We keep getting asked by schools and university labs for a robot that sits on a desk, talks, takes video calls and looks at whoever is speaking. I want one in the catalogue: a desk robot with a screen for a face, and a head that turns and nods. People worry about the camera, so when it's off it must be physically covered, and you should be able to see that from across the room. Reckon on 100 a year. I'd like to make each one for about €450.

It has to share a desk with a keyboard, so no more than 250 by 180 mm where it stands (the head may overhang), and it should work under a shelf 500 mm up. Keep it under 2.5 kg so a teacher can carry it in one hand. It should look at least 80 degrees to each side, 15 down and 35 up, and get round to someone at its side within 1.5 seconds. Three hours on its battery, and usable while charging. Rooms reach 35 °C, and some desks stand in the sun.

Our software fixes a few things: the 85 by 56 mm single-board computer (four screws at 58 by 49), a 7 inch touch screen standing upright, and our usual 19 V adapter with the 5.5/2.5 mm barrel plug. Children will use it. They press the screen with about 5 N, and it mustn't tip or nod away. They'll twist the head by hand. No moving part may squeeze a finger with more than 50 N. There must be one switch that stops all motion at once, and it has to take a 30 N jab. We repair these ourselves, so screws, please, not glue.

## Design

**What a finger on the screen asks for**

The touch sets more of this design than the robot's own weight does. A touch 10 mm below the window's upper edge is 112 mm above the nodding axis, so 5 N there asks 5 × 0.112 = 0.56 N m of the tilt drive. With the head upright the same touch acts 298 mm above the desk and tries to tip the robot with 1.5 N m. The other load cases are a child twisting a joint until its motor gives way, a 30 N jab on the switch, and a finger in a closing gap.

**Weight low, screen high**

The battery could go behind the screen, which would shorten the wiring. But 295 g at 50 mm from the tilt axis adds 0.14 N m, and a 37 mm thick pack would take the room that the neck needs inside a 60 mm deep head. So battery, computer, power board and loudspeaker go in the base, side by side on one floor. The head keeps only the screen, camera, sound card, microphone and one motor.

The shell is 220 by 160 mm at its foot. A 5 N push at 298 mm gives 1.49 N m; with a floor no larger than the shell, 2.0 kg over the 72 mm to the rear feet's edge would give 1.41 N m. The head hangs forward: about 0.67 kg some 50 mm ahead of the pan axis adds 0.33 N m. The pack and the loudspeaker sit behind the middle and take off some 0.07. That margin would be 1.67 / 1.49 = 1.12, not the usual 1.5. A half-kilogram ballast plate would widen it but use up the whole mass limit.

So the floor stands out under the shell, most of all at the back, to 236 by 179 mm. The rear feet's edge is then 96 mm from the middle, which gives 1.88 N m. The wider floor's own weight and a 2 mm steel plate of 67 g under its front edge add 0.12. The margin is (1.88 + 0.33 - 0.07 + 0.12) / 1.49 = 1.52, and 1.55 over the sides. The plate ends 1 mm above the desk.

**Three equal motors, no gearing outside them**

Pan, tilt and camera cover each use the same 12 V serial bus servo: 2.94 N m stalled, 0.98 N m rated, 270°/s unloaded. One type means one spare and one controller board, which suits the cost. Each drives its joint directly.

**Turning the neck without loading the motor**

Bolting the neck straight to the servo's disc is simplest, but the touch puts 5 N × 232 mm = 1.2 N m of tilting moment there. Across the disc's 14 mm screw circle that is 83 N. A 50 × 65 × 7 mm thin-section bearing carries it on a 57.5 mm ball circle instead, at about 20 N. The printed hub clamps the bearing's inner ring to the neck and passes the torque. It also has a window for the leads, and a lug that meets stops just past 90° each way.

Speeding 0.67 kg at 100 mm up to 180°/s in 0.2 s takes about 0.11 N m, so pan has torque to spare.

**A head that stays put when the power goes**

With the head 20° down, I estimate that it asks 0.33 N m. The idle gear train holds only about 0.2, so an unbalanced head would drop at switch-off. A stronger motor wouldn't cure that, as it gives no torque with the power off. A tension spring from the neck to the head's fork does: at 20° down it pulls 3 N + 0.7 N/mm × 20 mm = 17 N on a 21 mm lever, or 0.36 N m. I expect no more than 0.08 N m left over at any tilt. Touch and remainder together are 0.64 N m.

The fork grips the servo on both sides. In PETG it would have to be about three times as thick for the same stiffness, some 9 mm, and there is about 5 mm between the servo's disc and the side of the neck. Aluminium 5052, 2.66 mm thick, laser-cut and bent, fits.

**Fingers**

The neck's top is a drum of 39 mm radius about the tilt axis, and the head's slot follows it at 2 mm, so no finger gets in there. The gaps under the chin and between cover and forehead can't be closed that way. There I limit the torque in the servos' own memory: tilt to 30% (0.88 N m), cover to 20% (0.59 N m), and both go slack after half a second of stall. At the chin, 0.88 N m on a 69 mm lever is 13 N. Tilt's limit still exceeds the 0.64 N m that it needs.

**A camera cover that reads across the room**

A small slide behind the face would cover the lens, but nobody could see it from a distance. A blue peaked cap, 145 mm wide, swings down over the lens and up by 80°. It weighs about 0.11 kg; at 50 mm that asks 0.05 N m. The raised peak is the robot's highest point: its tip passes 250 mm from the tilt axis, which is 186 mm up, so 436 mm at the worst tilt.

**Printed shells for a hundred a year**

Moulding gives cheaper pieces and a better surface. But if a mould costs €8,000, five for the large shells add €400 to each of the first year's robots. So the housings are printed, in PETG, because PLA softens too easily in a sunny window. The walls of base, head and cap are 2.4 mm. The bezel prints face down for its finish, and the cap on its side so that its walls stand upright. Only the fits that matter are machined: the bearing's seat and the neck's spigot, and two reamed holes.

**Power, heat and the stop switch**

The pack is 11.1 V, 5.8 Ah: 64 Wh, or 3.6 hours at 18 W. Three stalled servos and the rest take 3 × 2.7 + 2.9 = 11 A, within its 15 A. Each servo has its own 3 A fuse, and each voltage and job its own kind of plug on the power board. The board charges the pack from the 19 V socket while the robot runs.

The rear rocker cuts the servos at once, while the computer gets time to shut down; a timer ends its supply after about 40 seconds. The switch's panel is ribbed, screwed to the floor and hooked into a groove in the shell, so that a jab doesn't rest on the screws alone.

A 30 mm fan draws air in under the computer, power board and pack. At half its free 7 m³/h, 18 W warms the air by about 15 K.

**Leads through two moving joints**

Seven leads climb inside the neck, and a free turn of 230 mm below the hub takes up the pan. It also lets the floor lie beside the shell for wiring. Six leads go on across the tilt joint, three to each side, with 80 mm free between ties that are at most 63 mm apart, so a nod pulls on no plug.

**Putting it together**

Pan unit, head and floor are built separately. The head's leads are tied before the cap goes on, whose driven cheek comes last, from outside. Pan unit and head go into the base shell, the loom is plugged in, and the floor closes it with four screws, the front two through the steel plate. Those four also give access to the battery and all the boards in the base.

**Check against the brief**

- Talking and video calls: loudspeaker, microphone, camera and screen are there; to be tried with the software. Looking at whoever speaks: missed for someone outside the camera's view, as one microphone gives no direction. That takes a second one and a two-channel input.
- Footprint: met, 236 by 179 mm of 250 by 180. Height: met, 436 mm of 500 at the worst pose.
- Mass: met by estimate, 2.1 of 2.5 kg with the wide floor and its plate; weigh the first one, as dense prints could take 0.2 of the 0.4 kg that is left.
- Travel: met, 90° each side, 20° down, 40° up, where 80, 15 and 35 are asked.
- Camera covered when off: met when the software lowers the cap first. Missed after the stop switch, which leaves a raised cap up until a hand lowers it. It needs a closing spring stronger than the idle gears, with the finger force worked out again. Question for the buyer: may it close after a stop?
- Turning to the side in 1.5 s: met if the software allows 180°/s. From one side right across to the other then takes 1.0 + 0.2 = 1.2 s; held to 120°/s it would take 1.5 s plus ramps.
- Three hours: met by calculation, 3.6 hours on a new pack. Below 54 / 64 = 84% of its capacity it's missed, and the pack must be replaced. Use while charging: to be tested on the bench.
- Warm rooms and sun: missed for charging, which pauses when the pack passes 40 °C, as the air inside reaches 35 + 15 = 50 °C. The pack needs its own duct of room air; its way round the pack and its share of the fan's air have still to be worked out. Running at 35 °C and in the sun: to be tested, with the pack's temperature logged.
- Computer, screen and adapter: met, with four screws at 58 by 49 mm, the 7 inch panel upright, and a 5.5/2.5 mm socket whose board takes 18 to 24 V.
- 5 N touch: the tilt drive holds it while the power is on, with 0.64 of its 0.88 N m. Switched off, it's missed: the head gives way, so the tilt joint needs added friction of at least 0.64 - 0.2 = 0.44 N m that doesn't press on the servo's shaft. Where that friction sits has still to be worked out. Nodding then takes 0.44 + 0.08 = 0.52 of the 0.88 N m allowed, and must be tried. The tipping margin is 1.52 with the head upright, and about 1.45 with it 20° down, where a touch also lifts. To reach 1.5 there, the front needs some 50 g more ballast; both are to be tested.
- Twisting by hand: to be tested.
- Finger force: 13 N at the chin. At the cap I estimate 32 N in an 8 mm gap. A closing spring that beats gears and weight, 0.2 + 0.05 = 0.25 N m, would make that 32 × (0.59 + 0.25) / 0.59 = 46 N, close to the 50 N allowed. Both are to be tested with a force gauge. Pan has no such limit, and its 2.94 N m exceeds 50 N on any lever under 59 mm. Whether a finger can be caught between chin and base as the head turns has to be worked out; if so, pan needs a stored limit too.
- One stop switch: met for the three drives, but a cap closed by a spring would still move after it. The 30 N jab: to be tested.
- Repair by screws: met for every housing; feet, foam and tie mounts are stuck on, and the cap's bush and the spring's pin are pressed in.
- €450: not costed; parts, printing and assembly have to be priced before release. Printing, one servo type and direct drive serve it.

Weak spots: the finger limits are settings, not clutches, so a spare servo must be given them again. Unset, it could press with 5 × 32 = 160 N at the cap, so the computer must check the limits at every start before it drives, which the software has still to be given. The spring suits the estimated head mass and leaves more for the gears to hold if the prints come out heavy. The servo's screw pattern must be checked on a bought one before printing.

**Not yet in the model**

The cap's closing spring, the tilt joint's added friction, the pack's duct, the extra ballast and the second microphone with its input aren't in the model that follows, and its release waits for all five.

design.py (build123d, millimetres) builds the pieces and their assembly, and ends with product, the parts list, where each made piece names the folder of its shop programs. Its other words: bodies: what moves as one, the first standing still; joins: how the copies of a body hold; joints: a tree, each at 0 in the pose drawn; holds_by: the pair that keeps a setting, or hand, or load; springs: their two ends; cables: drawn only; order: each copy with the way it comes from, and how far; show: about six seconds of the product at work; in_place: wound, tied or threaded where it sits; yearly: how many are made in a year; spec: the ratings, loads, sizes and flows of such a product; drives: what moves each axis; tools: tool points with their payload. Part 1 of 3:

FILE: design.py
"""Desk robot with a screen face: a base, a neck that pans, a head that nods and a cap that shutters the camera."""
import math

from build123d import *


PAN, TILT = 7.5, 34
PAN_LIMIT, TILT_DOWN, TILT_UP, CAP_LIFT = 90, 20, 40, 80
STOP_DOWN, STOP_UP = -TILT_DOWN - 2, TILT_UP + 2  # where the fork meets the neck

# The servos' torque, in N m, and the limits that are written into each one's own memory with its address, so that they hold whatever the computer asks
STALL = 2.94
TORQUE_SHARE = {"pan": 1, "tilt": 0.3, "cap": 0.2}  # chin and cap close on gaps that a finger can enter
RELEASE_SECONDS = 0.5  # a stalled servo then goes slack

# Printed walls and fits
WALL = 2.4
SLIP = 0.2  # a side, where a part is pushed into a print
LEAD = 0.4  # lead-in of bores and spigots
M2_CLEAR, M2_HEAD_ROOM, M3_CLEAR, M3_HEAD_ROOM, M3_SINK = 2.4, 4.6, 3.4, 6.4, 6.72
INSERT_D, INSERT_L, INSERT_HOLE, BOSS_D = 4, 6, 7.5, 9  # M3 heat-set insert
SMALL_INSERT_D, SMALL_INSERT_HOLE = 3.5, 5.5  # M2.5 heat-set insert
SMALL_PILOT, SMALL_PILOT_L, SMALL_BOSS = 1.75, 6, 5.5  # for 2.2 tapping screws
PCB_T = 1.6

# Bus servo, STS3215 pattern: shaft along z, the case's long end toward +x
SERVO_NOSE, SERVO_TAIL, SERVO_W, SERVO_H = 10, 35, 24.7, 32
SERVO_COVER_W, SERVO_COVER_H, SERVO_COVER_X = 14, 1.5, 19
SERVO_HOLES, SERVO_REAR_HOLES = [[(x, y) for x in (8.3, tail) for y in (-10.25, 10.25)] for tail in (29, 32.75)]  # on the output's face, and on the idler's
SERVO_SOCKETS = [(15, -5.2), (15, 5.2)]
SPLINE_D, SPLINE_ROOT, SPLINE_TEETH, STUB_D = 5.9, 5.4, 25, 6
DISC_D, DISC_T, DISC_FACE, DISC_PCD = 20, 2.5, 20, 14  # DISC_FACE: from the case's middle
PILOT_D = 6  # takes the head of the disc's centre screw
DISC_HOLES = [(DISC_PCD / 2, 0), (0, DISC_PCD / 2), (-DISC_PCD / 2, 0), (0, -DISC_PCD / 2)]

# Base
FOOT_D, FOOT_H, FLOOR_Z, FLOOR_T = 10, 5, 3, 4
DECK_Z = FLOOR_Z + FLOOR_T
SEAM_Z = 109
BASE_FOOT = (110, 80, 22, DECK_Z)  # half width, half depth, half length of the flat at each end, height
BASE_SHOULDER = (99, 58, 3, 75)
BASE_THROAT = (32, 29.5, 0.3, 86)
BASE_COLLAR = (27.8, 27.8, 0.1, SEAM_Z)
EDGE_DOWN, EDGE_IN = 0.17, 0.16  # shares of the wall and of the shoulder that the rounded edge takes
BASE_LEAN = math.degrees(math.atan((BASE_FOOT[1] - BASE_SHOULDER[1]) / (BASE_SHOULDER[3] - DECK_Z)))

# Inside the base
FLOOR_W, FLOOR_L, FLOOR_R = 236, 179, 20  # the floor stands out under the shell, most of all at the back, so that a touch doesn't tip the robot
FEET = [(x, y) for x in (-98, 98) for y in (-73, 92)]
FLOOR_SCREWS = [(x, y) for y in (-70.5, 70.5) for x in (-62, 62)]  # the front two also hold the steel plate
PLATE_W, PLATE_L, PLATE_T, PLATE_Y = 180, 24, 2, -66.5  # ballast, in front of the vents and between the feet
LIP_T, LIP_H = 1.8, 3
PANEL_Z, PANEL_X, OPENING_W, OPENING_H, OPENING_Y = 38, 17, 58, 47, -2.5  # the opening in the back, measured along its slope
REAR_T, REAR_GAP, REAR_LAP, REAR_SCREWS = 2, 0.3, 2, [(14, 66), (40, 66)]
REAR_TOP, REAR_RIB, TONGUE_L, TONGUE_Y = 25, 6, 5.5, 56.5  # the panel's top edge, its side ribs, and the tongue whose upright back goes into the shell's groove
KEEPER_T, KEEPER_Z, KEEPER_LEAD, GROOVE_TOP = 3, 55, 1, 61.5  # the lip behind that groove
SWITCH_AT, SOCKET_AT, FAN_AT = (16, 7.5), (16, -13), (-12, 4)  # on the rear panel, seen from behind
VENT_W, VENT_L, VENT_PITCH, VENT_N = 2.4, 26, 6, 7
SPEAKER_AT, SPEAKER_Z, SPEAKER_TURN, SPEAKER_LEAN = (-64, 41), 40.3, 35, 24  # it speaks up and out through the rear left corner
BAFFLE_T, BAFFLE_GAP, BAFFLE_FEET = 3, 0.6, [(-40, 1), (40, 1)]
TROUGH, TROUGH_Z = [(28, 40, -3.5), (56, 8, 14.5)], 4.2  # width, length and place of the pockets that the speaker's magnet and rim dip into
GRILLE_W, GRILLE_L, GRILLE_PITCH, GRILLE_N, GRILLE_AT = 3.6, 21, 6, 8, (-12, 38)
COMPUTER_L, COMPUTER_W, COMPUTER_AT, BOARD_Z = 85, 56, (31, -66), 10
COMPUTER_HOLES = [(x, y) for x in (3.5, 61.5) for y in (3.5, 52.5)]  # Raspberry Pi pattern, 58 x 49
USB_PORTS = [(y, z) for y in (9, 27) for z in (5.6, 13.8)]
POWER_PORT, VIDEO_PORT, PORT_Z, HEADER_AT = 11.2, 26, 3.3, (32.5, 52.5)
AV_PORT, AV_D, AV_NOSE, AV_W, AV_L = 54, 6, 2.5, 7, 12.5  # the 3.5 mm jack, whose nose stands out past the board's edge
COOLER_X, COOLER_Y, COOLER_FAN = (10, 56), (13, 49.5), (27, 31)
AMP_L, AMP_W, AMP_AT, AMP_HOLES, AMP_SOCKETS = 30, 20, (62, -27), [(-12, -7), (12, 7)], [(-9, 5.5), (0, -5.5), (9.5, -5.5)]
CONTROLLER_W, CONTROLLER_L, CONTROLLER_AT = 33, 42, (62, 6)
CONTROLLER_HOLES = [(x, y) for x in (-14, 14) for y in (-18.5, 18.5)]
GUARD_X, GUARD_H = COMPUTER_AT[0] + AV_NOSE + 1, 43  # 1 clear of the computer's jack
PACK_W, PACK_L, PACK_H, PACK_R = 56, 69, 37, 9.2  # six 18650 cells, three in series
PACK_AT = (GUARD_X + LIP_T + SLIP + PACK_W / 2, 8.5)
PAD_T, PAD_FITTED, PAD_W, PAD_L, PAD_PITCH = 2, 1.4, 34, 14, 44
CHOCK_T, CHOCK_H, CHOCK_PITCH = 5, 7, 40
CLAMP_Z = DECK_Z + PACK_H + 2 * PAD_FITTED
CLAMP_W, CLAMP_L, CLAMP_AT, CLAMP_T, CLAMP_BOSS, POST_D = 38, 76, (63, 0), 4, 3, 8
CLAMP_POSTS = [(x, PACK_AT[1] + side * (PACK_L + POST_D + 0.6) / 2) for x, side in ((62, -1), (50, 1), (72, 1))]
SHELF_Z = CLAMP_Z + CLAMP_T + CLAMP_BOSS
POWER_W, POWER_L, POWER_AT, POWER_HOLE, POWER_CORNER, POWER_SWEEP = 70, 60, (-68, -34), 2.4, 3, 40  # POWER_SWEEP: the corner that follows the wall
POWER_HOLES, POWER_PROPS = [(31.5, 26.5), (-31.5, 26.5), (31.5, -26.5), (-20.5, -15.5)], [(0, 20), (8, -19), (31, -6)]
BUS_X, BUS_Y, BUS_PITCH = -12, 25, 11.5
POWER_PLUGS = {"pack": (25, -22.5, 90), "adapter": (-30, 8, 90), "switch": (28.5, 0, 90), "amplifier": (-22.5, 25.5, 0), "computer": (8.5, -23.5, 0), "fan": (31.5, 19.5, 0), "NTC": (19.5, 2, 0),
               "cooler": (-6.8, -23.4, 0), **{name: (BUS_X + k * BUS_PITCH, BUS_Y, 0) for k, name in enumerate(("cap", "tilt", "pan", "controller"))}}  # x, y and turn
POWER_LEGS = [("pack", 5, 1.8), ("switch", 3.96, 1.7)]  # pitch and hole of the heavy sockets' legs

# Pan joint
PAN_SERVO_Z, BEARING_Z, BEARING_TOP = 46, 73, 80
CRADLE_Z, CRADLE_D, CRADLE_BORE, CRADLE_EAR = PAN_SERVO_Z + SERVO_H / 2, 72, 60.8, 10
CRADLE_SCREWS = [(x, y) for x in (-36, 36) for y in (-20, 20)]
BEARING_PLAY = 0.06  # on the diameter, in the bored seat and on the turned spigot
BEARING_NIP = 0.3  # the spigot ends so far short of the hub, so that the hub's screws clamp the inner ring
RING_BORE, RING_CORD, RING_FITTED = 60, 2.5, 2  # the O-ring that presses the outer ring on its shoulder
CRADLE_TOP, ROOF_Z = BEARING_TOP + RING_FITTED - 0.5, BEARING_TOP + RING_FITTED
HUB_Z, HUB_D, HUB_WEB, HUB_RECESS, HUB_STEM = PAN_SERVO_Z + DISC_FACE, 54, 3.5, 1.5, 1.5
HUB_SCREWS = [(x * 20 * math.cos(math.radians(20)), y * 20 * math.sin(math.radians(20))) for x in (-1, 1) for y in (-1, 1)]
WAY_R, WAY_W, WAY_ARC = 18.5, 9, 70  # the cables' window in the hub
LUG_W, LUG_R, STOP_D, STOP_R, STOP_ANGLE = 5, 29.6, 5, 30.2, 104

# Neck and tilt joint
NECK_D, NECK_GAP = 52, 0.5
NECK_WAIST = 0.7  # a side, where the neck turns inside the collar
NECK_BORE, NECK_FOOT, SPIGOT_Z = 46, 52.6, BEARING_Z - HUB_RECESS + BEARING_NIP
TILT_Y, TILT_Z = -20, 186
KNUCKLE_R, KNUCKLE_W, KNUCKLE_CORNER, KNUCKLE_GAP, NAPE = 39, 51, 8, 2, 60  # NAPE: degrees behind the top, where the knuckle runs into the tube
FORK_ROOM, LEDGE_X, LEDGE_L = 13, (17, 24), 18
NECK_WINDOW_W, NECK_WINDOW_H, NECK_WINDOW_Z, NECK_SEAT = 28, 28, 156, 19
FORK_T, FORK_BEND, FORK_ARM, FORK_REACH = 2.66, 2.7, 22, 22  # FORK_REACH: from the axis to the web
IDLER_FLOAT = 0.4  # the idler disc slides on its stub, and takes up the error of the fork's bends
FORK_MIDDLE, FORK_INSIDE = -IDLER_FLOAT / 2, DISC_FACE + IDLER_FLOAT / 2
FORK_WING_W, FORK_WING = 82, (14, 47)
FORK_SCREWS = [(x, y) for x in (-35, 35) for y in (20, 41)]  # from the tilt axis

# Counterbalance: a tension spring from a pin in the knuckle to a tab on the fork
SPRING_WIRE, SPRING_D, SPRING_FREE = 0.8, 7, 32  # SPRING_FREE: inside the loops; it is stretched to between 42 and 53
PIN_D, PIN_L, PIN_PRESS, PIN_WELL, PIN_AT, SLIT_W = 3, 24, 0.03, 5, (TILT_Y + 6.5, TILT_Z + 23), 8
TAB_W, TAB_UP, TAB_AHEAD, TAB_BAR = 10, 64, 8, 3  # the loop hangs on the bar between the tab's hole and its tip

# Head: x across, y up from the window's lower edge, z out of the face
FACE_AHEAD, AXIS_UP = 47, 35  # the tilt axis lies so far behind the face and above the window's lower edge
HEAD_W, HEAD_WIDEST, SIDE_R = 136, 92, 920
CHIN, CHIN_R, HEAD_TOP, FOREHEAD_R, HEAD_CORNER = -31, 128, 200, 77, 6
HEAD_DEPTH, SIDE_TAPER, END_TAPER, BACK_ROUND = 60, 0.02, 0.1, 10
BEZEL_T, BEZEL_GAP, LEDGE, NICK_W, RIM_R = 3, 0.4, 2, 1, 1.2
WINDOW_W, WINDOW_H = 88, 157
MOUTH_W, MOUTH_H, MOUTH_Y, MOUTH_DEPTH = 77, 6.6, -12, 6
LENS_Y, LENS_D = 177, 19
SLOT_W, SLOT_TOP, SLOT_R = NECK_D + 2 * KNUCKLE_GAP, AXIS_UP + KNUCKLE_R + KNUCKLE_GAP, KNUCKLE_CORNER + KNUCKLE_GAP  # for the neck
BEZEL_SCREWS, BEZEL_BOSS, BEZEL_SEAT = [(-56, 18), (56, 18), (-42, 172), (42, 172)], 10, 14
PANEL_W, PANEL_H, PANEL_T, PANEL_Y = 100, 165, 6.5, 77  # 7 inch touch panel
GASKET_T, GASKET_FITTED = 1, 0.7
PANEL_BACK = BEZEL_T + GASKET_FITTED + PANEL_T
DISPLAY_SCREWS = [(x, PANEL_Y + y) for x in (-55, 55) for y in (-78, 78)]
DISPLAY_VIDEO, DISPLAY_USB, DISPLAY_PORT_Y, DISPLAY_PORT_Z = 20, 1, 108, -PANEL_BACK - PCB_T - 4
CAMERA_W, CAMERA_BACK = 32, 17
CAMERA_SCREWS = [(x, y) for x in (-14, 14) for y in (-14, 14)]
CARD_X, CARD_L, CARD_H, CARD_T = 2.5, 43, 11, 8  # the sound card behind the mouth
CLIP_W, CLIP_T, CLIP_SCREWS = 24, 2, [(-8, -22.5), (8, -22.5)]

# Strain relief
MOUNT_W, MOUNT_T, MOUNT_H, SADDLE_W, SADDLE_T = 19, 1, 4.9, 8, 2.6
TIE_W, TIE_T, TIE_HEAD, THICKEST_LEAD = 2.5, 1, (3.6, 4.7, 5), 3.6
BASE_TIE_AT, LOOM_W, LOOM_H, HEAD_TIE_AT, HEAD_TIE_SPAN = (-30, 1, 29), 10, 9, (32, 45.5), 8.4  # a tie on each side of the head
HOOK_W, HOOK_Y, HOOK_Z, HOOK_LIP = 16.4, -20, 160, 2  # the hook in the neck's window, under which the leads are tied

# Cap: points are (up, forward) from its pivot
PIVOT_Y, PIVOT_DEPTH = 149, 36
CAP_W, PEAK_T, CHEEK_R = 145, 3, 18
BROW, FRONT_L, FRONT_LEAN = (41, 58), 60, 27
PEAK_L, PEAK_DROOP, PEAK_CORNER = 58, 34, 7
CROWN_R, CROWN_END = 67, 25  # CROWN_END: degrees behind the top
CAP_SERVO_X, PIVOT_X = 39.5, -66.8
PIVOT_FLOAT = 0.3  # each way along the shoulder screw
DRIVE_D, DRIVE_GAP, DRIVE_PILOT = 24, 1.25, 1.6  # the cheek's boss, its play in the head's wall, and its skirt round the servo's disc
CHEEK_X, CHEEK_PLAY, CHEEK_EDGE = CAP_W / 2 - WALL, 0.15, 4.2  # CHEEK_EDGE: from the cheek's screws to the cap's wall
BUSH_PRESS = 0.03  # the bush's hole is reamed so much under size
BRACKET_T, BRACKET_FOOT, BRACKET_SCREWS = 3, 52, [(12, PIVOT_Y - 29), (12, PIVOT_Y + 3)]

# Loudspeaker, 3 inch
SPEAKER_W = 78  # frame's width, both ways
SPEAKER_DEEP = 34  # depth behind the flange
SPEAKER_CUT = 73  # cut-out
SPEAKER_PITCH = 63  # between the screw holes, both ways
SPEAKER_HOLE = 4  # screw hole
SPEAKER_TRAY = 20  # basket depth
SPEAKER_MAG = 50  # magnet diameter
SPEAKER_MAG_T = 8  # magnet thickness
SPEAKER_MAG_ID = 22  # magnet's hole
SPEAKER_PLATE = 3  # thickness of each steel plate at the magnet

# Pan bearing, 6810 size
BEARING_D = 50  # bore
BEARING_OD = 65  # outer diameter
BEARING_B = 7  # width
BEARING_PITCH = 57.5  # balls' circle
BEARING_BALL = 3.75  # ball diameter, about
BEARING_N = 28  # balls, about
BEARING_LIP = 59.75  # outer ring's inner diameter

# Power switch
SWITCH_HOLE = 20  # hole in the panel
SWITCH_BEZEL = 23  # bezel's diameter
SWITCH_LIP = 2  # bezel's height above the panel
SWITCH_PANEL_MAX = 2.5  # thickest panel
SWITCH_DEPTH = 14  # body behind the panel's front, without terminals
SWITCH_BALL = 16.6  # rocker's diameter
SWITCH_TIP = 10  # rocker's tilt to either side
SWITCH_TABS = [(0, -3.5), (0, 3.5)]  # terminals' places
SWITCH_TAB = 4.8  # terminals' width
SWITCH_TAB_T = 0.8  # terminals' thickness
SWITCH_TAB_L = 8  # terminals' length

# Fan, 30 x 30 x 10
FAN_S = 30  # side of the square frame
FAN_T = 10  # depth of the frame
FAN_P = 24  # pitch of the four screw holes
FAN_HOLE = 3.2  # screw hole
FAN_BORE = 27.6  # air duct's inner diameter
FAN_HUB = 16  # rotor hub's diameter
FAN_BLADES = 7  # blades
FAN_ARMS = 3  # struts that hold the motor
FAN_ARM = 1.8  # depth of the struts
FAN_SCREWS = [(FAN_P / 2, FAN_P / 2), (-FAN_P / 2, -FAN_P / 2)]

# Charging socket
SOCKET_PIN = 2.45  # centre pin
SOCKET_MOUTH = 6.3  # opening for the plug
SOCKET_FLANGE = 13.8  # flange diameter
SOCKET_FLANGE_H = 2  # flange height
SOCKET_NECK = 12  # major diameter of the neck's thread
SOCKET_FLATS = 11  # across the neck's two flats
SOCKET_LEN = 14  # neck length behind the panel's front
SOCKET_DEEP = 10  # depth that the plug enters
SOCKET_PANEL = 2
SOCKET_NUT = 14  # nut, across flats
SOCKET_NUT_H = 4.3  # nut height
SOCKET_TAGS = [[0, 0], [0, -4], [0, 4]]  # solder tags, as [x, y]: centre pin, sleeve, switch
SOCKET_TAG = [2.2, 0.4, 4.5]  # tag: width, thickness, length

# Shoulder screw of the cap
PIVOT_D = 5  # shoulder diameter, h8
PIVOT_L = 6  # shoulder length, +0.25 / 0
PIVOT_M = 4  # thread, major diameter
PIVOT_PITCH = 0.7  # thread pitch
PIVOT_B = 8  # thread length below the shoulder, neck included
PIVOT_NECK = 3  # neck diameter between thread and shoulder
PIVOT_NECKW = 2  # neck length, without thread
PIVOT_RELIEF = 1  # grinding relief under the head, where the shoulder doesn't guide
PIVOT_HEAD = 9  # head diameter
PIVOT_K = 2  # head height
PIVOT_HEX = 2.5  # hexagon socket, across flats
PIVOT_SOCKET = 1.6  # socket depth

# Bush of the cap
BUSH_BORE = 5  # shaft diameter
BUSH_OD = 7  # housing bore
BUSH_L = 5  # length in all, flange included
BUSH_FLANGE = 11  # flange diameter
BUSH_T = 1  # flange thickness
BUSH_CH = 0.5  # length of the lead-in outside

CUT = Mode.SUBTRACT


def sin(degrees):
    return math.sin(math.radians(degrees))


def cos(degrees):
    return math.cos(math.radians(degrees))


def moved_by(points, x, y):
    return [(u + x, v + y) for u, v in points]


def rod(d, a, b, at=((0, 0),), on=Plane.XY, mode=Mode.ADD):
    """Cylinders from a to b along the plane's normal."""
    with Locations(*[on.location * Pos(u, v, (a + b) / 2) for u, v in at]):
        Cylinder(d / 2, abs(b - a), mode=mode)


def block(x, y, z, mode=Mode.ADD):
    """A box between two values on each axis."""
    with Locations((sum(x) / 2, sum(y) / 2, sum(z) / 2)):
        Box(abs(x[1] - x[0]), abs(y[1] - y[0]), abs(z[1] - z[0]), mode=mode)


def bore(d, mouth, end, at=((0, 0),), on=Plane.XY, lead=LEAD):
    """Holes with a lead-in at the mouth."""
    rod(d, mouth, end, at, on, CUT)
    with Locations(*[on.location * Pos(u, v, mouth) * Rot(0 if end > mouth else 180, 0, 0) for u, v in at]):
        Cone(d / 2 + lead, d / 2, lead, align=(Align.CENTER, Align.CENTER, Align.MIN), mode=CUT)


def insert_holes(mouth, inward, at):
    bore(INSERT_D, mouth, mouth + inward * INSERT_HOLE, at, lead=0.3)


def neck_in_face(tilt):
    """The neck's frame as the face has it, with the head leaning back by tilt."""
    return (Pos(0, TILT_Y, TILT_Z) * Rot(-tilt, 0, 0) * Pos(0, -FACE_AHEAD, -AXIS_UP) * Rot(90, 0, 0)).inverse()


def on_neck(tilt, up, ahead):
    """A place in the head, measured from the tilt axis, as y and z of the neck."""
    return TILT_Y + up * sin(tilt) - ahead * cos(tilt), TILT_Z + up * cos(tilt) + ahead * sin(tilt)


def rear_wall(x):
    """On the outside of the base's leaning back, z pointing out."""
    return Plane((x, BASE_FOOT[1] - (PANEL_Z - DECK_Z) * sin(BASE_LEAN) / cos(BASE_LEAN), PANEL_Z), x_dir=(-1, 0, 0), z_dir=(0, cos(BASE_LEAN), sin(BASE_LEAN)))


# Frames of the links, and of the units that they carry
NECK = Rot(0, 0, PAN)
HEAD = NECK * Pos(0, TILT_Y, TILT_Z) * Rot(-TILT, 0, 0)
FACE = HEAD * Pos(0, -FACE_AHEAD, -AXIS_UP) * Rot(90, 0, 0)
CAP = FACE * Pos(0, PIVOT_Y, -PIVOT_DEPTH)
FORK = FACE * Pos(0, AXIS_UP, -FACE_AHEAD)
ACROSS = Plane.YZ.location
PAN_SERVO = Pos(0, 0, PAN_SERVO_Z) * Rot(0, 0, -90)
PAN_OUTPUT = NECK * PAN_SERVO
TILT_SERVO = NECK * Pos(0, TILT_Y, TILT_Z) * ACROSS
TILT_OUTPUT = FORK * ACROSS
CAP_SERVO = CAP * Pos(CAP_SERVO_X, 0, 0) * ACROSS * Rot(0, 0, 180)
FLIP = Rot(180, 0, 0)
COMPUTER = Pos(*COMPUTER_AT, BOARD_Z) * Rot(0, 0, 90)
COMPUTER_BOSSES = [(COMPUTER_AT[0] - y, COMPUTER_AT[1] + x) for x, y in COMPUTER_HOLES]
AMPLIFIER = Pos(*AMP_AT, SHELF_Z)
CONTROLLER = Pos(*CONTROLLER_AT, SHELF_Z)
POWER = Pos(*POWER_AT, BOARD_Z)
SPEAKER_PLAN = Pos(*SPEAKER_AT) * Rot(0, 0, SPEAKER_TURN)
SPEAKER = SPEAKER_PLAN * Pos(0, 0, SPEAKER_Z) * Rot(SPEAKER_LEAN - 90, 0, 0) * Rot(0, 0, 90)
SPEAKER_SCREWS = [(x * SPEAKER_PITCH / 2, y * SPEAKER_PITCH / 2) for x in (-1, 1) for y in (-1, 1)]
BAFFLE_SCREWS = [tuple((SPEAKER_PLAN * Pos(x, y)).position)[:2] for x, y in BAFFLE_FEET]
REAR = rear_wall(PANEL_X).offset(-WALL - REAR_GAP).location
SWITCH, SOCKET, FAN = REAR * Pos(*SWITCH_AT), REAR * Pos(*SOCKET_AT), REAR * Pos(*FAN_AT, -REAR_T) * Rot(0, 180, 0)
CAMERA = FACE * Pos(0, LENS_Y, -CAMERA_BACK)
CARD = FACE * Pos(CARD_X, MOUTH_Y, -MOUTH_DEPTH - CARD_T / 2)
BASE_TIE = Pos(*BASE_TIE_AT)
NECK_TIE = NECK * Pos(0, HOOK_Y, HOOK_Z + MOUNT_H) * FLIP
HEAD_TIES = {side: FACE * Pos(side * HEAD_TIE_AT[0], HEAD_TIE_AT[1], -PANEL_BACK - PCB_T) * FLIP for side in (-1, 1)}
PIVOT = CAP * Pos(PIVOT_X, 0, 0) * Rot(0, -90, 0)
PIN = NECK * Pos(0, *PIN_AT)
HOOK = FORK * Pos(0, TAB_UP - math.sqrt((SPRING_D / 2 - SPRING_WIRE) ** 2 - (TAB_BAR / 2) ** 2), TAB_AHEAD)  # the middle of the spring's upper loop
SPRING = Plane(PIN.position, x_dir=Plane(NECK).x_dir, z_dir=HOOK.position - PIN.position).location


# Skins

def between(a, b, share):
    return tuple(u + (v - u) * share for u, v in zip(a, b))


def base_skin(wall=0):
    """The leaning wall, the rounded edge and the concave flare as one loft; with wall, the room inside it."""
    level = wall / cos(BASE_LEAN)
    foot, shoulder, throat, collar = [(a - level * inward, b - level * inward, flat, z - wall * down) for (a, b, flat, z), inward, down in
                                      ((BASE_FOOT, 1, 0), (BASE_SHOULDER, 1 - 1.15 * sin(BASE_LEAN), 1.15), (BASE_THROAT, 1, 1.15), (BASE_COLLAR, 1, 0))]
    wall_top, edge_top = between(shoulder, foot, EDGE_DOWN), between(shoulder, throat, EDGE_IN)
    rows = [between(foot, wall_top, k / 9) for k in range(9)]
    for start, corner, end, steps in ((wall_top, shoulder, edge_top, 4), (edge_top, throat, collar, 11)):
        rows += [between(between(start, corner, k / steps), between(corner, end, k / steps), k / steps) for k in range(steps)]
    with BuildPart() as skin:
        for a, b, flat, z in rows + [collar]:
            with BuildSketch(Plane.XY.offset(z)):
                RectangleRounded(2 * a, 2 * b, b - flat)
        loft()
    return skin.part


def head_outline(side, end, corner):
    """Bowed sides, curved chin and arched forehead, drawn in by side and end."""
    centre, radius = Vector(HEAD_W / 2 - SIDE_R, HEAD_WIDEST), SIDE_R - side
    corners = []
    for other, r, way in ((Vector(0, CHIN + CHIN_R), CHIN_R - end, -1), (Vector(0, HEAD_TOP - FOREHEAD_R), FOREHEAD_R - end, 1)):
        span = other - centre
        along = (radius ** 2 - r ** 2 + span.length ** 2) / (2 * span.length)
        corners.append(centre + span.normalized() * along + Vector(-span.Y, span.X).normalized() * way * math.sqrt(radius ** 2 - along ** 2))
    jaw, temple = [(c.X, c.Y) for c in corners]
    with BuildSketch() as outline:
        with BuildLine():
            ThreePointArc((-jaw[0], jaw[1]), (0, CHIN + end), jaw)
            ThreePointArc(jaw, (HEAD_W / 2 - side, HEAD_WIDEST), temple)
            ThreePointArc(temple, (0, HEAD_TOP - end), (-temple[0], temple[1]))
            ThreePointArc((-temple[0], temple[1]), (side - HEAD_W / 2, HEAD_WIDEST), (-jaw[0], jaw[1]))
        make_face()
        fillet(outline.vertices(), corner)
    return outline.sketch.face()


def head_skin(wall=0):
    """A tub that tapers from the rim and rounds off into its flat back; with wall, the room inside it, which leaves a ledge for the bezel."""
    sections = []
    for k in range(11):
        depth = (HEAD_DEPTH - wall) * k / 10
        t = depth / HEAD_DEPTH
        inset = BACK_ROUND * t ** 5 + wall * math.hypot(1, END_TAPER + 5 * BACK_ROUND * t ** 4 / HEAD_DEPTH) + bool(wall) * LEDGE * math.exp(-depth / 6)
        sections.append(Pos(0, 0, -depth) * head_outline(SIDE_TAPER * depth + inset, END_TAPER * depth + inset, HEAD_CORNER - wall + 2 * BACK_ROUND * t ** 3))
    with BuildPart() as skin:
        loft(sections)
    return skin.part


# Pieces that the maker makes

def make_base_shell():
    with BuildPart() as room:
        add(base_skin(WALL))
        with Locations((0, 0, BEARING_TOP - 3)):  # the collar's solid root
            Cone(CRADLE_D / 2 + WALL, CRADLE_D, CRADLE_D / 2, align=(Align.CENTER, Align.CENTER, Align.MIN), mode=CUT)
        rod(BOSS_D, CRADLE_Z + CRADLE_EAR, SEAM_Z, CRADLE_SCREWS, mode=CUT)
        with BuildSketch():  # bosses for the floor's screws, which run into the wall
            with Locations(*[(x, y + math.copysign(BOSS_D, y)) for x, y in FLOOR_SCREWS]):
                SlotCenterToCenter(2 * BOSS_D, BOSS_D + 1, rotation=90)
        extrude(amount=PANEL_Z + 10, mode=CUT)
        with BuildSketch(Plane.YZ.offset(PANEL_X)):  # a groove takes the rear panel's tongue as the floor goes on, and its lip bears a push on the switch
            y, far = TONGUE_Y - SLIP, BASE_FOOT[1]
            Polygon((y - KEEPER_T, KEEPER_Z), (y - KEEPER_LEAD, KEEPER_Z), (y, KEEPER_Z + KEEPER_LEAD), (y, GROOVE_TOP), (far, GROOVE_TOP), (far, SEAM_Z), (y - KEEPER_T, SEAM_Z), align=None)
        extrude(amount=OPENING_W / 2 - 1, both=True, mode=CUT)
    with BuildPart() as shell:
        add(base_skin())
        add(room.part, mode=CUT)
        bore(CRADLE_D + 2 * SLIP, BEARING_TOP - 3, ROOF_Z)  # pilots the cradle; its roof squeezes the O-ring
        rod(NECK_D + 2 * NECK_GAP, BEARING_TOP, SEAM_Z + 1, mode=CUT)
        insert_holes(DECK_Z, 1, FLOOR_SCREWS)
        insert_holes(CRADLE_Z + CRADLE_EAR, 1, CRADLE_SCREWS)
        with BuildSketch(rear_wall(PANEL_X)):  # the rear panel shows here
            with Locations((0, OPENING_Y)):
                RectangleRounded(OPENING_W, OPENING_H, 4)
        extrude(amount=WALL + 1, both=True, mode=CUT)
        with BuildSketch(Plane(SPEAKER_PLAN * Rot(90, 0, 0))):  # the speaker's grille
            with Locations(GRILLE_AT):
                with GridLocations(GRILLE_PITCH, GRILLE_L + WALL, GRILLE_N, 2):
                    SlotOverall(GRILLE_L, GRILLE_W, rotation=90)
        extrude(amount=-SPEAKER_W, mode=CUT)
    return shell.part


def trough(play):
    with BuildSketch(Plane(SPEAKER_PLAN).offset(TROUGH_Z + play)) as pocket:
        for width, length, y in TROUGH:
            with Locations((0, y)):
                RectangleRounded(width - 2 * play, length - 2 * play, 1)
    return pocket.sketch


def make_floor_plate():
    a, b, flat, _ = BASE_FOOT
    lip = WALL / cos(BASE_LEAN) + LIP_H * sin(BASE_LEAN) / cos(BASE_LEAN) + SLIP
    x, y, z = BASE_TIE_AT
    with BuildPart() as floor:
        with BuildSketch(Plane.XY.offset(FLOOR_Z)):
            with Locations((0, FLOOR_L / 2 - b)):  # flush with the shell in front
                RectangleRounded(FLOOR_W, FLOOR_L, FLOOR_R)
        extrude(amount=FLOOR_T)
        chamfer(floor.edges().group_by(Axis.Z)[-1], LEAD)  # the seam
        chamfer(floor.edges().group_by(Axis.Z)[0], 2 * LEAD)
        with BuildSketch(Plane.XY.offset(DECK_Z)):  # the lip that locates the shell and, in a gap, the rear panel
            RectangleRounded(2 * (a - lip), 2 * (b - lip), b - flat - lip)
            RectangleRounded(2 * (a - lip - LIP_T), 2 * (b - lip - LIP_T), b - flat - lip - LIP_T, mode=CUT)
            with Locations(*FLOOR_SCREWS):
                Rectangle(BOSS_D + 4, 2 * BOSS_D, mode=CUT)
            with Locations((PANEL_X, b)):
                Rectangle(OPENING_W + 2 * (REAR_LAP + SLIP), 2 * BOSS_D, mode=CUT)
            with Locations(SPEAKER_PLAN * Pos(0, -7.5)):
                Rectangle(2 * SPEAKER_W, SPEAKER_W, align=(Align.CENTER, Align.MIN), mode=CUT)
        extrude(amount=LIP_H)
        with BuildSketch(Plane.XY.offset(DECK_Z)):  # the battery's fence
            with Locations((PACK_AT[0] + 2, PACK_AT[1])):
                Rectangle(PACK_W - 4, PACK_L + 2 * (SLIP + WALL))
                Rectangle(PACK_W, PACK_L + 2 * SLIP, mode=CUT)
        extrude(amount=LIP_H)
        with BuildSketch(*[Plane.XZ.offset(side * CHOCK_PITCH / 2 - PACK_AT[1]) for side in (-1, 1)]):  # chocks under the pack's round edges
            with Locations((PACK_AT[0], DECK_Z)):
                Rectangle(PACK_W + 1.6, CHOCK_H, align=(Align.CENTER, Align.MIN))
                Rectangle(PACK_W - 2 * PACK_R, CHOCK_H, align=(Align.CENTER, Align.MIN), mode=CUT)
            with Locations((PACK_AT[0], DECK_Z + PAD_FITTED + PACK_H / 2)):
                RectangleRounded(PACK_W + 2 * SLIP, PACK_H + 2 * SLIP, PACK_R + SLIP, mode=CUT)
        extrude(amount=CHOCK_T / 2, both=True)
        with Locations((GUARD_X, PACK_AT[1], DECK_Z)):  # guard between the pack and the computer
            Box(LIP_T, PACK_L, GUARD_H, align=(Align.MIN, Align.CENTER, Align.MIN))
        block((x - SADDLE_W / 2, x + SADDLE_W / 2), (y - SADDLE_W / 2, y + SADDLE_W / 2), (DECK_Z, z + MOUNT_H))  # the post that the loom is tied to
        block((x - SADDLE_W, x + SADDLE_W), (y - TIE_W / 2 - 0.5, y + TIE_W / 2 + 0.5), (z, z + MOUNT_H - SADDLE_T), CUT)
        rod(POST_D, DECK_Z, CLAMP_Z, CLAMP_POSTS)
        insert_holes(CLAMP_Z, -1, CLAMP_POSTS)
        rod(SMALL_BOSS + 1, DECK_Z, BOARD_Z, COMPUTER_BOSSES)
        bore(SMALL_INSERT_D, BOARD_Z, BOARD_Z - SMALL_INSERT_HOLE, COMPUTER_BOSSES, lead=0.3)
        rod(SMALL_BOSS, DECK_Z, BOARD_Z, moved_by(POWER_HOLES + POWER_PROPS, *POWER_AT))
        rod(SMALL_PILOT, BOARD_Z, BOARD_Z - SMALL_PILOT_L + 0.4, moved_by(POWER_HOLES, *POWER_AT), mode=CUT)
        extrude(trough(0), amount=FLOOR_T, dir=(0, 0, 1), mode=CUT)
        with BuildSketch(Plane.XY.offset(FLOOR_Z)):  # the fan draws air in under the computer, the power board and the pack
            with Locations((COMPUTER_AT[0] - COMPUTER_W / 2, COMPUTER_AT[1] + COMPUTER_L / 2)):
                with GridLocations(VENT_PITCH, VENT_L + 6, VENT_N, 2):
                    SlotOverall(VENT_L, VENT_W, rotation=90)
            with Locations(POWER_AT, PACK_AT):
                with GridLocations(VENT_PITCH, 0, VENT_N, 1):
                    SlotOverall(VENT_L, VENT_W, rotation=90)
        extrude(amount=FLOOR_T, mode=CUT)
        rod(FOOT_D + 1, FLOOR_Z, FOOT_H, FEET, mode=CUT)
        rod(M3_CLEAR, FLOOR_Z, DECK_Z, FLOOR_SCREWS[:2], mode=CUT)  # these two are countersunk in the steel plate
        bore(M3_CLEAR, FLOOR_Z, DECK_Z, FLOOR_SCREWS[2:] + REAR_SCREWS + BAFFLE_SCREWS, lead=(M3_SINK - M3_CLEAR) / 2)  # countersunk for ISO 10642
    return floor.part


def make_front_plate():
    """Ballast under the floor's front edge, held by the floor's two front screws."""
    low = FLOOR_Z - PLATE_T
    with BuildPart() as plate:
        with BuildSketch(Plane.XY.offset(low)):
            with Locations((0, PLATE_Y)):
                RectangleRounded(PLATE_W, PLATE_L, 3)
        extrude(amount=PLATE_T)
        bore(M3_CLEAR, low, FLOOR_Z, FLOOR_SCREWS[:2], lead=(M3_SINK - M3_CLEAR) / 2)
    return plate.part


def make_speaker_baffle():
    """Closes off the base's rear left corner, so that the cone's front is parted from its back; its tongue keys into the floor."""
    with BuildPart() as room:
        add(base_skin(WALL + BAFFLE_GAP))
        extrude(trough(SLIP), amount=FLOOR_T, dir=(0, 0, 1))
    inside = SPEAKER.inverse() * room.part
    front, back = [section(Pos(0, 0, depth) * inside, Plane.XY) for depth in (0, BAFFLE_T)]
    with BuildSketch() as outline:  # both faces of the plate stay inside the shell
        add(front)
        add(back, mode=Mode.INTERSECT)
    with BuildPart() as baffle:
        rod(BOSS_D - 2, 0, -SMALL_PILOT_L, SPEAKER_SCREWS)
        for side, _ in BAFFLE_FEET:
            block((1.5 * BOSS_D, SPEAKER_W), (side - BOSS_D / 2, side + BOSS_D / 2), (0, -2 * BOSS_D))
        add(inside, mode=Mode.INTERSECT)
        extrude(outline.sketch, amount=BAFFLE_T, dir=(0, 0, -1))
        rod(SPEAKER_CUT, 0, -BAFFLE_T, mode=CUT)
        rod(2.3, 0, -SMALL_PILOT_L, SPEAKER_SCREWS, mode=CUT)
        bore(INSERT_D, DECK_Z, DECK_Z + INSERT_HOLE, BAFFLE_SCREWS, Plane(SPEAKER.inverse()), lead=0.3)
    return baffle.part


def make_rear_panel():
    """A ribbed tray behind the shell's opening, with the switch, the socket and the fan. It is screwed to the floor, and its top sits in the shell's groove."""
    ground = Plane(REAR.inverse())
    with BuildPart() as panel:
        block((-OPENING_W / 2, OPENING_W / 2), (REAR_TOP - TONGUE_L, REAR_TOP), (0, -REAR_T - REAR_RIB))
        split(bisect_by=Plane(REAR.inverse() * Pos(0, TONGUE_Y, 0) * Rot(-90, 0, 0)))
        block((-OPENING_W / 2, OPENING_W / 2), (-OPENING_H, REAR_TOP), (0, -REAR_T))
        for side in (-1, 1):
            block((side * OPENING_W / 2, side * (OPENING_W / 2 + REAR_LAP)), (-OPENING_H, REAR_TOP), (0, -REAR_T - REAR_RIB))
        chamfer(panel.edges().filter_by(Axis.X).group_by(Axis.Y)[-1].sort_by(Axis.Z)[-1], KEEPER_LEAD)
        for x, _ in REAR_SCREWS:
            block((PANEL_X - x - BOSS_D / 2, PANEL_X - x + BOSS_D / 2), (-OPENING_H, -2 * BOSS_D), (0, -2 * BOSS_D + 1))
        split(bisect_by=ground.offset(DECK_Z))
        bore(INSERT_D, DECK_Z, DECK_Z + INSERT_HOLE, REAR_SCREWS, ground, lead=0.3)
        with BuildSketch() as holes:
            with Locations(SOCKET_AT):
                Circle(SOCKET_NECK / 2 + SLIP)
                Rectangle(2 * SOCKET_NECK, SOCKET_FLATS + 2 * SLIP, mode=Mode.INTERSECT)
            with Locations(SWITCH_AT):
                Circle(SWITCH_HOLE / 2 + 0.1)
            with Locations(FAN_AT):  # the outlet, with bars that keep fingers from the blades
                Circle(FAN_BORE / 2)
                with GridLocations(VENT_PITCH, 0, 4, 1):
                    Rectangle(LIP_T, FAN_S, mode=CUT)
                with Locations(*[(-x, y) for x, y in FAN_SCREWS]):
                    Circle(M3_CLEAR / 2)
        extrude(holes.sketch, amount=REAR_T, dir=(0, 0, -1), mode=CUT)
    return panel.part


def make_battery_clamp():
    """Holds the pack between its pads, and carries the servo controller and the amplifier."""
    holes = moved_by(CONTROLLER_HOLES, *CONTROLLER_AT) + moved_by(AMP_HOLES, *AMP_AT)
    with BuildPart() as clamp:
        with BuildSketch():
            with Locations(CLAMP_AT):
                RectangleRounded(CLAMP_W, CLAMP_L, 3)
            for x, y in CLAMP_POSTS:
                with Locations((x, (y + PACK_AT[1]) / 2)):
                    SlotCenterToCenter(abs(y - PACK_AT[1]), BOSS_D, rotation=90)
        extrude(amount=CLAMP_T)
        rod(SMALL_BOSS, CLAMP_T, CLAMP_T + CLAMP_BOSS, holes)
        rod(SMALL_PILOT, 0, CLAMP_T + CLAMP_BOSS, holes, mode=CUT)
        rod(M3_CLEAR, 0, CLAMP_T, CLAMP_POSTS, mode=CUT)
    return clamp.part


def make_battery_pad():
    with BuildPart() as pad:
        with BuildSketch():
            RectangleRounded(PAD_W, PAD_L, 3)
        extrude(amount=PAD_T)
    return pad.part


def make_card_pad():
    with BuildPart() as pad:
        with BuildSketch():
            RectangleRounded(CLIP_W - 2, CARD_H - 2, 2)
        extrude(amount=PAD_T)
    return pad.part


def make_power_board():
    with BuildPart() as board:
        with BuildSketch() as outline:
            Rectangle(POWER_W, POWER_L)
            fillet(outline.vertices().sort_by_distance((-POWER_W, -POWER_L, 0))[1:], POWER_CORNER)
            fillet(outline.vertices().sort_by_distance((-POWER_W, -POWER_L, 0))[0], POWER_SWEEP)
            with Locations(*POWER_HOLES):
                Circle(POWER_HOLE / 2, mode=CUT)
            for name, pitch, d in POWER_LEGS:
                with Locations(POWER_PLUGS[name][:2]):
                    with GridLocations(0, pitch, 1, 2):
                        Circle(d / 2, mode=CUT)
        extrude(amount=PCB_T)
    return board.part


def make_pan_cradle():
    """Seats the pan bearing, and hangs the servo under it on a tongue that leaves the back open for the cables."""
    holes = [(y, -x) for x, y in SERVO_HOLES]
    with BuildPart() as cradle:
        rod(CRADLE_D, CRADLE_Z, CRADLE_TOP)
        chamfer(cradle.edges().group_by(Axis.Z)[-1], LEAD)
        with BuildSketch(Plane.XY.offset(CRADLE_Z)):
            for x, y in CRADLE_SCREWS:
                with Locations((0.9 * x, 0.9 * y)):
                    SlotCenterToCenter(0.2 * math.hypot(x, y), BOSS_D, rotation=math.degrees(math.atan2(y, x)))
        extrude(amount=CRADLE_EAR)
        rod(CRADLE_BORE, CRADLE_Z + WALL, CRADLE_TOP, mode=CUT)
        with BuildSketch(Plane.XY.offset(CRADLE_Z)):
            Circle(CRADLE_BORE / 2)
            with Locations((0, -5)):
                Rectangle(SERVO_W + 3, CRADLE_D, align=(Align.CENTER, Align.MAX), mode=CUT)
            with Locations((0, -SERVO_COVER_X)):
                Rectangle(CRADLE_D, CRADLE_D, align=(Align.CENTER, Align.MAX), mode=CUT)
            Circle(DISC_D / 2 + 0.6)
        extrude(amount=WALL, mode=CUT)
        block((-SERVO_COVER_W / 2 - SLIP, SERVO_COVER_W / 2 + SLIP), (-SERVO_COVER_X + SLIP, -CRADLE_D), (CRADLE_Z, CRADLE_Z + WALL), CUT)  # keys the servo by its gear cover
        rod(STOP_D, CRADLE_Z, BEARING_Z - 1.5, [(side * STOP_R * sin(STOP_ANGLE), STOP_R * cos(STOP_ANGLE)) for side in (-1, 1)])  # stops for the hub's lug
        bore(BEARING_OD + BEARING_PLAY, CRADLE_TOP, BEARING_Z)
        rod(M2_CLEAR, CRADLE_Z, CRADLE_Z + WALL, holes, mode=CUT)
        rod(M2_HEAD_ROOM, CRADLE_Z + WALL, CRADLE_TOP, holes, mode=CUT)
        rod(M3_CLEAR, CRADLE_Z, CRADLE_Z + CRADLE_EAR, CRADLE_SCREWS, mode=CUT)
    return cradle.part


def make_pan_hub():
    """Joins the servo's disc to the neck and clamps the bearing's inner ring."""
    with BuildPart() as hub:
        rod(DISC_D + 1, HUB_Z, HUB_Z + HUB_STEM)  # lifts the plate over the heads of the servo's screws
        rod(HUB_D, HUB_Z + HUB_STEM, BEARING_Z)
        block((-LUG_W / 2, LUG_W / 2), (0, LUG_R), (HUB_Z + HUB_STEM, BEARING_Z - HUB_RECESS))
        bore(BEARING_D + 2 * SLIP, BEARING_Z, BEARING_Z - HUB_RECESS, lead=0.3)
        rod(DISC_D + 1.5, HUB_Z + HUB_WEB, BEARING_Z, mode=CUT)
        with BuildSketch(Plane.XY.offset(HUB_Z)):
            SlotArc(CenterArc((0, 0), WAY_R, 90 - WAY_ARC / 2, WAY_ARC, mode=Mode.PRIVATE), WAY_W)
        extrude(amount=BEARING_Z - HUB_Z, mode=CUT)
        bore(PILOT_D, HUB_Z, BEARING_Z, lead=0.3)  # pilots on the disc's centre screw
        rod(M3_CLEAR, HUB_Z, BEARING_Z, DISC_HOLES + HUB_SCREWS, mode=CUT)
    return hub.part


def drum(r, width, corner, ahead=0):
    """A roller about x with rounded rims, drawn out along z by ahead."""
    with BuildPart() as roller:
        with BuildSketch(Plane.YZ):
            with Locations((0, ahead / 2)):
                SlotCenterToCenter(ahead, 2 * r, rotation=90) if ahead else Circle(r)
        extrude(amount=width / 2, both=True)
        fillet(roller.faces().filter_by(Axis.X).edges(), corner)
    return roller.part

def make_neck():
    """A tube on a spigot. Its top holds the tilt servo in a knuckle that fills the head's slot at every tilt, and a sloping roof leads the cables out at the front."""
    shelf, half, tail, far = TILT_Z - SERVO_W / 2 - SLIP, SERVO_H / 2 + 0.1, TILT_Y + SERVO_TAIL + SLIP, 2 * KNUCKLE_R
    nape = on_neck(NAPE, KNUCKLE_R - KNUCKLE_GAP, 0)
    with BuildPart() as room:
        rod(NECK_BORE, SPIGOT_Z, shelf)
        split(bisect_by=Plane((0, -NECK_BORE / 2, shelf - WALL), z_dir=(0, -1, -1)))
        fillet(room.edges().filter_by(GeomType.ELLIPSE), 4)
        with BuildSketch(Plane.XY.offset(SPIGOT_Z)):  # bosses for the hub's screws
            with Locations(*[Location((x, y, 0), math.degrees(math.atan2(y, x))) * Pos(BOSS_D / 2, 0) for x, y in HUB_SCREWS]):
                SlotCenterToCenter(BOSS_D, BOSS_D)
        extrude(amount=2 * INSERT_L, mode=CUT)
    with BuildPart() as knuckle:
        add(Pos(0, TILT_Y, TILT_Z) * drum(KNUCKLE_R, KNUCKLE_W, KNUCKLE_CORNER))
        block((-far, far), (-far, 0), (0, shelf), CUT)
    with BuildPart() as neck:
        rod(BEARING_D - BEARING_PLAY, SPIGOT_Z, BEARING_TOP)
        rod(NECK_D, BEARING_TOP, nape[1])
        split(bisect_by=Plane((0, *nape), z_dir=(0, -sin(NAPE), -cos(NAPE))))
        chamfer(neck.edges().group_by(Axis.Z)[0], LEAD)
        add(knuckle.part)
        with BuildSketch(Plane.XZ):
            r = NECK_D / 2
            Polygon((r, BEARING_TOP + 1), (r, SEAM_Z + NECK_WAIST), (r - NECK_WAIST, SEAM_Z), (r - NECK_WAIST, BEARING_TOP + 1 + NECK_WAIST), align=None)
        revolve(axis=Axis.Z, mode=CUT)
        rod(NECK_FOOT, BEARING_TOP, BEARING_TOP + 1)  # bears on the inner ring
        with BuildSketch(Plane.YZ):  # room for the fork; its web stops on the knuckle's front when the head looks up
            Polygon((-far, shelf), (TILT_Y + FORK_ROOM, shelf), (TILT_Y + FORK_ROOM, TILT_Z + FORK_ROOM * (1 - sin(STOP_UP)) / cos(STOP_UP)),
                    on_neck(STOP_UP, FORK_ROOM, FORK_REACH), on_neck(STOP_UP, far, FORK_REACH), (-far, TILT_Z + far), align=None)
        extrude(amount=NECK_D, both=True, mode=CUT)
        with BuildSketch(*[Plane.YZ.offset(side * sum(LEDGE_X) / 2) for side in (-1, 1)]):  # two ledges stop its arms when the head looks down
            y, z = on_neck(STOP_DOWN, -FORK_ARM / 2, LEDGE_L)
            Polygon((y, z), (y, z - 3), (TILT_Y + FORK_ROOM, z - 3 - (TILT_Y + FORK_ROOM - y)), (TILT_Y + FORK_ROOM, shelf), (y + (z - shelf) * cos(STOP_DOWN) / sin(STOP_DOWN), shelf), align=None)
        extrude(amount=(LEDGE_X[1] - LEDGE_X[0]) / 2, both=True)
        with BuildSketch(Plane.XZ.offset(NECK_D / 4)):  # the cables' window
            with Locations((0, NECK_WINDOW_Z)):
                RectangleRounded(NECK_WINDOW_W, NECK_WINDOW_H, 8)
        extrude(amount=NECK_D, mode=CUT)
        add(room.part, mode=CUT)
        fillet(neck.edges().sort_by_distance((0, -NECK_D / 2, NECK_WINDOW_Z - NECK_WINDOW_H / 2))[0], 1)  # the window's rim is rounded for the leads
        with BuildSketch(Plane.YZ):  # the hook that the leads' tie is slipped over
            y, root, top = HOOK_Y - TIE_W / 2 - 0.5, -NECK_D / 4 + WALL, HOOK_Z + SADDLE_T
            Polygon((root, HOOK_Z), (root, top), (y, top), (y, top + HOOK_LIP), (y - HOOK_LIP, top + HOOK_LIP), (y - HOOK_LIP, HOOK_Z), align=None)
            fillet(vertices().group_by(Axis.X)[0], 0.9)
        extrude(amount=HOOK_W / 2, both=True)
        insert_holes(SPIGOT_Z, 1, HUB_SCREWS)
        block((-half, half), (-far, tail), (shelf, shelf + SERVO_W + 2 * SLIP), CUT)
        block((-half - SERVO_COVER_H, half + SERVO_COVER_H), (TILT_Y, tail), (TILT_Z - SERVO_COVER_W / 2 - 0.3, TILT_Z + SERVO_COVER_W / 2 + 0.3), CUT)
        with BuildSketch(Plane.XY.offset(NECK_WINDOW_Z - 16)):  # channel for the servo's lead, wide enough for its plug
            with Locations((-9, 2)):
                Rectangle(NECK_D, 16, align=(Align.MAX, Align.MAX))
            Circle(NECK_BORE / 2 - SLIP, mode=Mode.INTERSECT)
        extrude(amount=shelf - NECK_WINDOW_Z + 16, mode=CUT)
        block((SLIP - NECK_BORE / 2, -half), (-far, 2), (shelf, shelf + SERVO_W + 2 * SLIP), CUT)  # room for the plug
        for side, holes in ((1, SERVO_HOLES), (-1, SERVO_REAR_HOLES)):
            rod(M2_CLEAR, 0, side * NECK_D, moved_by(holes[2:], TILT_Y, TILT_Z), Plane.YZ, CUT)
            rod(M2_HEAD_ROOM, side * NECK_SEAT, side * NECK_D, moved_by(holes[2:], TILT_Y, TILT_Z), Plane.YZ, CUT)
        for y, z in moved_by(SERVO_REAR_HOLES[2:], TILT_Y, TILT_Z):  # the two wells nearest the nape open to it, and leave no feather edge
            block((-NECK_D, -NECK_SEAT), (y, far), (z - M2_HEAD_ROOM / 2, z + M2_HEAD_ROOM / 2), CUT)
        with BuildSketch(Plane.YZ):  # the slit that the spring swings in
            y, z = PIN_AT[0], PIN_AT[1] - SPRING_D + 0.5
            Polygon((y, z), (y + far * cos(47), z + far * sin(47)), (y - far * cos(40), z + far * sin(40)), align=None)
        extrude(amount=SLIT_W / 2, both=True, mode=CUT)
        rod(PIN_WELL, KNUCKLE_W, PIN_L / 2, [PIN_AT], Plane.YZ, CUT)
        rod(PIN_D - PIN_PRESS, PIN_L / 2, -PIN_L / 2 - 2, [PIN_AT], Plane.YZ, CUT)
    return neck.part


def fork_web():
    """The flat between the fork's bends, and its wings; a relief parts each wing from its bend."""
    with BuildSketch() as web:
        Rectangle(2 * (DISC_FACE - FORK_BEND - FORK_T), 2 * FORK_WING[0], align=(Align.CENTER, Align.MIN))
        with Locations((0, sum(FORK_WING) / 2)):
            RectangleRounded(FORK_WING_W, FORK_WING[1] - FORK_WING[0], 6)
        with Locations(*FORK_SCREWS):
            Circle(M3_CLEAR / 2, mode=CUT)
    return web.sketch


def make_tilt_fork():
    """A bent U that grips both discs of the tilt servo, with wings for the head shell and a tab for the spring."""
    outer, front, middle = FORK_INSIDE + FORK_T, FORK_REACH + FORK_T, Plane.YZ.offset(FORK_MIDDLE)
    with BuildPart() as fork:
        with BuildSketch(Plane.XZ):
            with Locations((FORK_MIDDLE, front)):
                RectangleRounded(2 * outer, 3 * front, FORK_BEND + FORK_T, align=(Align.CENTER, Align.MAX))
            with Locations((FORK_MIDDLE, FORK_REACH)):
                RectangleRounded(2 * FORK_INSIDE, 3 * front, FORK_BEND, align=(Align.CENTER, Align.MAX), mode=CUT)
            with Locations((FORK_MIDDLE, front)):
                Rectangle(2 * outer, front, align=(Align.CENTER, Align.MAX), mode=Mode.INTERSECT)
        extrude(amount=FORK_ARM / 2, both=True)
        for side in (-1, 1):
            rod(FORK_ARM, side * FORK_INSIDE, side * outer, on=middle)
        rod(PILOT_D, -outer, outer, on=middle, mode=CUT)
        rod(M3_CLEAR, -outer, outer, DISC_HOLES, middle, CUT)
        extrude(Pos(0, 0, FORK_REACH) * fork_web(), amount=FORK_T, dir=(0, 0, 1))
        with BuildSketch(Plane.YZ):
            with Locations((TAB_UP, front)):
                RectangleRounded(TAB_UP, TAB_UP, FORK_BEND + FORK_T, align=(Align.MAX, Align.MAX))
                Rectangle(TAB_UP - FORK_WING[1], front - TAB_AHEAD + TAB_BAR / 2, align=(Align.MAX, Align.MAX), mode=Mode.INTERSECT)
            with Locations((TAB_UP - FORK_T, FORK_REACH)):
                RectangleRounded(TAB_UP, TAB_UP, FORK_BEND, align=(Align.MAX, Align.MAX), mode=CUT)
        extrude(amount=TAB_W / 2, both=True)
        rod(M3_CLEAR, -TAB_UP, FORK_T - TAB_UP, [(0, TAB_AHEAD + (TAB_BAR + M3_CLEAR) / 2)], Plane.XZ, CUT)
    return fork.part


def make_head_shell():
    seat, back = FORK_REACH - FACE_AHEAD, -HEAD_DEPTH - 1
    fork_screws = moved_by(FORK_SCREWS, 0, AXIS_UP)
    pivot = [(PIVOT_Y, -PIVOT_DEPTH)]
    wells = [Location((x, y, 0), math.degrees(math.atan2(max(y - HEAD_TOP + FOREHEAD_R, 0), x))) for x, y in BEZEL_SCREWS]  # x points to the nearest wall
    with BuildPart() as room:
        add(head_skin(WALL))
        rod(M3_HEAD_ROOM + 4, -BEZEL_BOSS, back, BEZEL_SCREWS, mode=CUT)
        with BuildSketch(Plane.XY.offset(-BEZEL_SEAT)):  # webs from the screws' wells to the wall
            with Locations(*wells):
                Rectangle(3 * BOSS_D, M3_HEAD_ROOM + 4, align=(Align.MIN, Align.CENTER))
        extrude(amount=back, mode=CUT)
        with BuildSketch(Plane.XY.offset(seat)):  # a hood round the neck's slot, and the fork's posts
            with Locations((0, SLOT_TOP + WALL)):
                Rectangle(SLOT_W + 2 * WALL, SLOT_TOP - AXIS_UP + SLOT_R, align=(Align.CENTER, Align.MAX))
            with Locations(*[(0, y) for _, y in fork_screws[:2]]):
                SlotCenterToCenter(2 * FORK_SCREWS[-1][0], BOSS_D)
        extrude(amount=back - seat, mode=CUT)
        rod(BOSS_D, -BRACKET_FOOT, back, BRACKET_SCREWS, mode=CUT)
        block((CAP_SERVO_X - 2, CAP_SERVO_X + 2), (BRACKET_SCREWS[0][1], BRACKET_SCREWS[1][1]), (-BRACKET_FOOT, back), CUT)  # rib under the cap servo
    with BuildPart() as shell:
        add(head_skin())
        fillet(shell.faces().sort_by(Axis.Z)[-1].edges(), RIM_R)
        add(room.part, mode=CUT)
        extrude(Pos(0, 0, 1) * head_outline(WALL, WALL, HEAD_CORNER - WALL), amount=BEZEL_T + 1, dir=(0, 0, -1), mode=CUT)
        block((-NICK_W / 2, NICK_W / 2), (CHIN - 1, CHIN + WALL + 0.5), (1, -1), CUT)  # the nick in the chin's rim
        with BuildSketch(Plane(neck_in_face(STOP_DOWN)).offset(SEAM_Z - 10)):  # the notch that the neck enters when the head looks down
            with Locations((0, SLOT_W / 2)):
                SlotCenterToCenter(SLOT_W, SLOT_W, rotation=90)
        extrude(amount=TILT_Z - SEAM_Z - SLOT_R, mode=CUT)
        add(Pos(0, AXIS_UP, -FACE_AHEAD) * drum(SLOT_TOP - AXIS_UP, SLOT_W, SLOT_R, FORK_REACH + 1), mode=CUT)  # the slot follows the knuckle, too close for a finger
        fillet(shell.edges().sort_by_distance((0, CHIN - WALL, -BEZEL_BOSS - WALL))[0], RIM_R)  # the notch's edge, where a finger can lie
        block((-TAB_W / 2, TAB_W / 2), (AXIS_UP, SLOT_TOP + BOSS_D), (seat + 1, -HEAD_DEPTH + WALL + 1.5), CUT)  # the spring passes the hood
        rod(12, PIVOT_X, PIVOT_X + 12, pivot, Plane.YZ)  # the idle pivot's boss, for an M4 insert
        bore(5, PIVOT_X, PIVOT_X + 10, pivot, Plane.YZ, lead=0.3)
        rod(DRIVE_D + 2 * DRIVE_GAP, CAP_SERVO_X + SERVO_H / 2, HEAD_W, pivot, Plane.YZ, CUT)
        rod(M3_CLEAR, 0, back, BEZEL_SCREWS, mode=CUT)
        rod(M3_HEAD_ROOM, -BEZEL_SEAT, back, BEZEL_SCREWS, mode=CUT)
        with BuildSketch(Plane.XY.offset(1.5 * BACK_ROUND - HEAD_DEPTH)):  # the wells open outward where the back rounds off
            with Locations(*wells):
                Rectangle(3 * BOSS_D, M3_HEAD_ROOM, align=(Align.MIN, Align.CENTER))
        extrude(amount=back, mode=CUT)
        insert_holes(seat, -1, fork_screws)
        bore(INSERT_D, -BRACKET_FOOT, -BRACKET_FOOT - INSERT_L - 0.4, BRACKET_SCREWS, lead=0.3)
    return shell.part
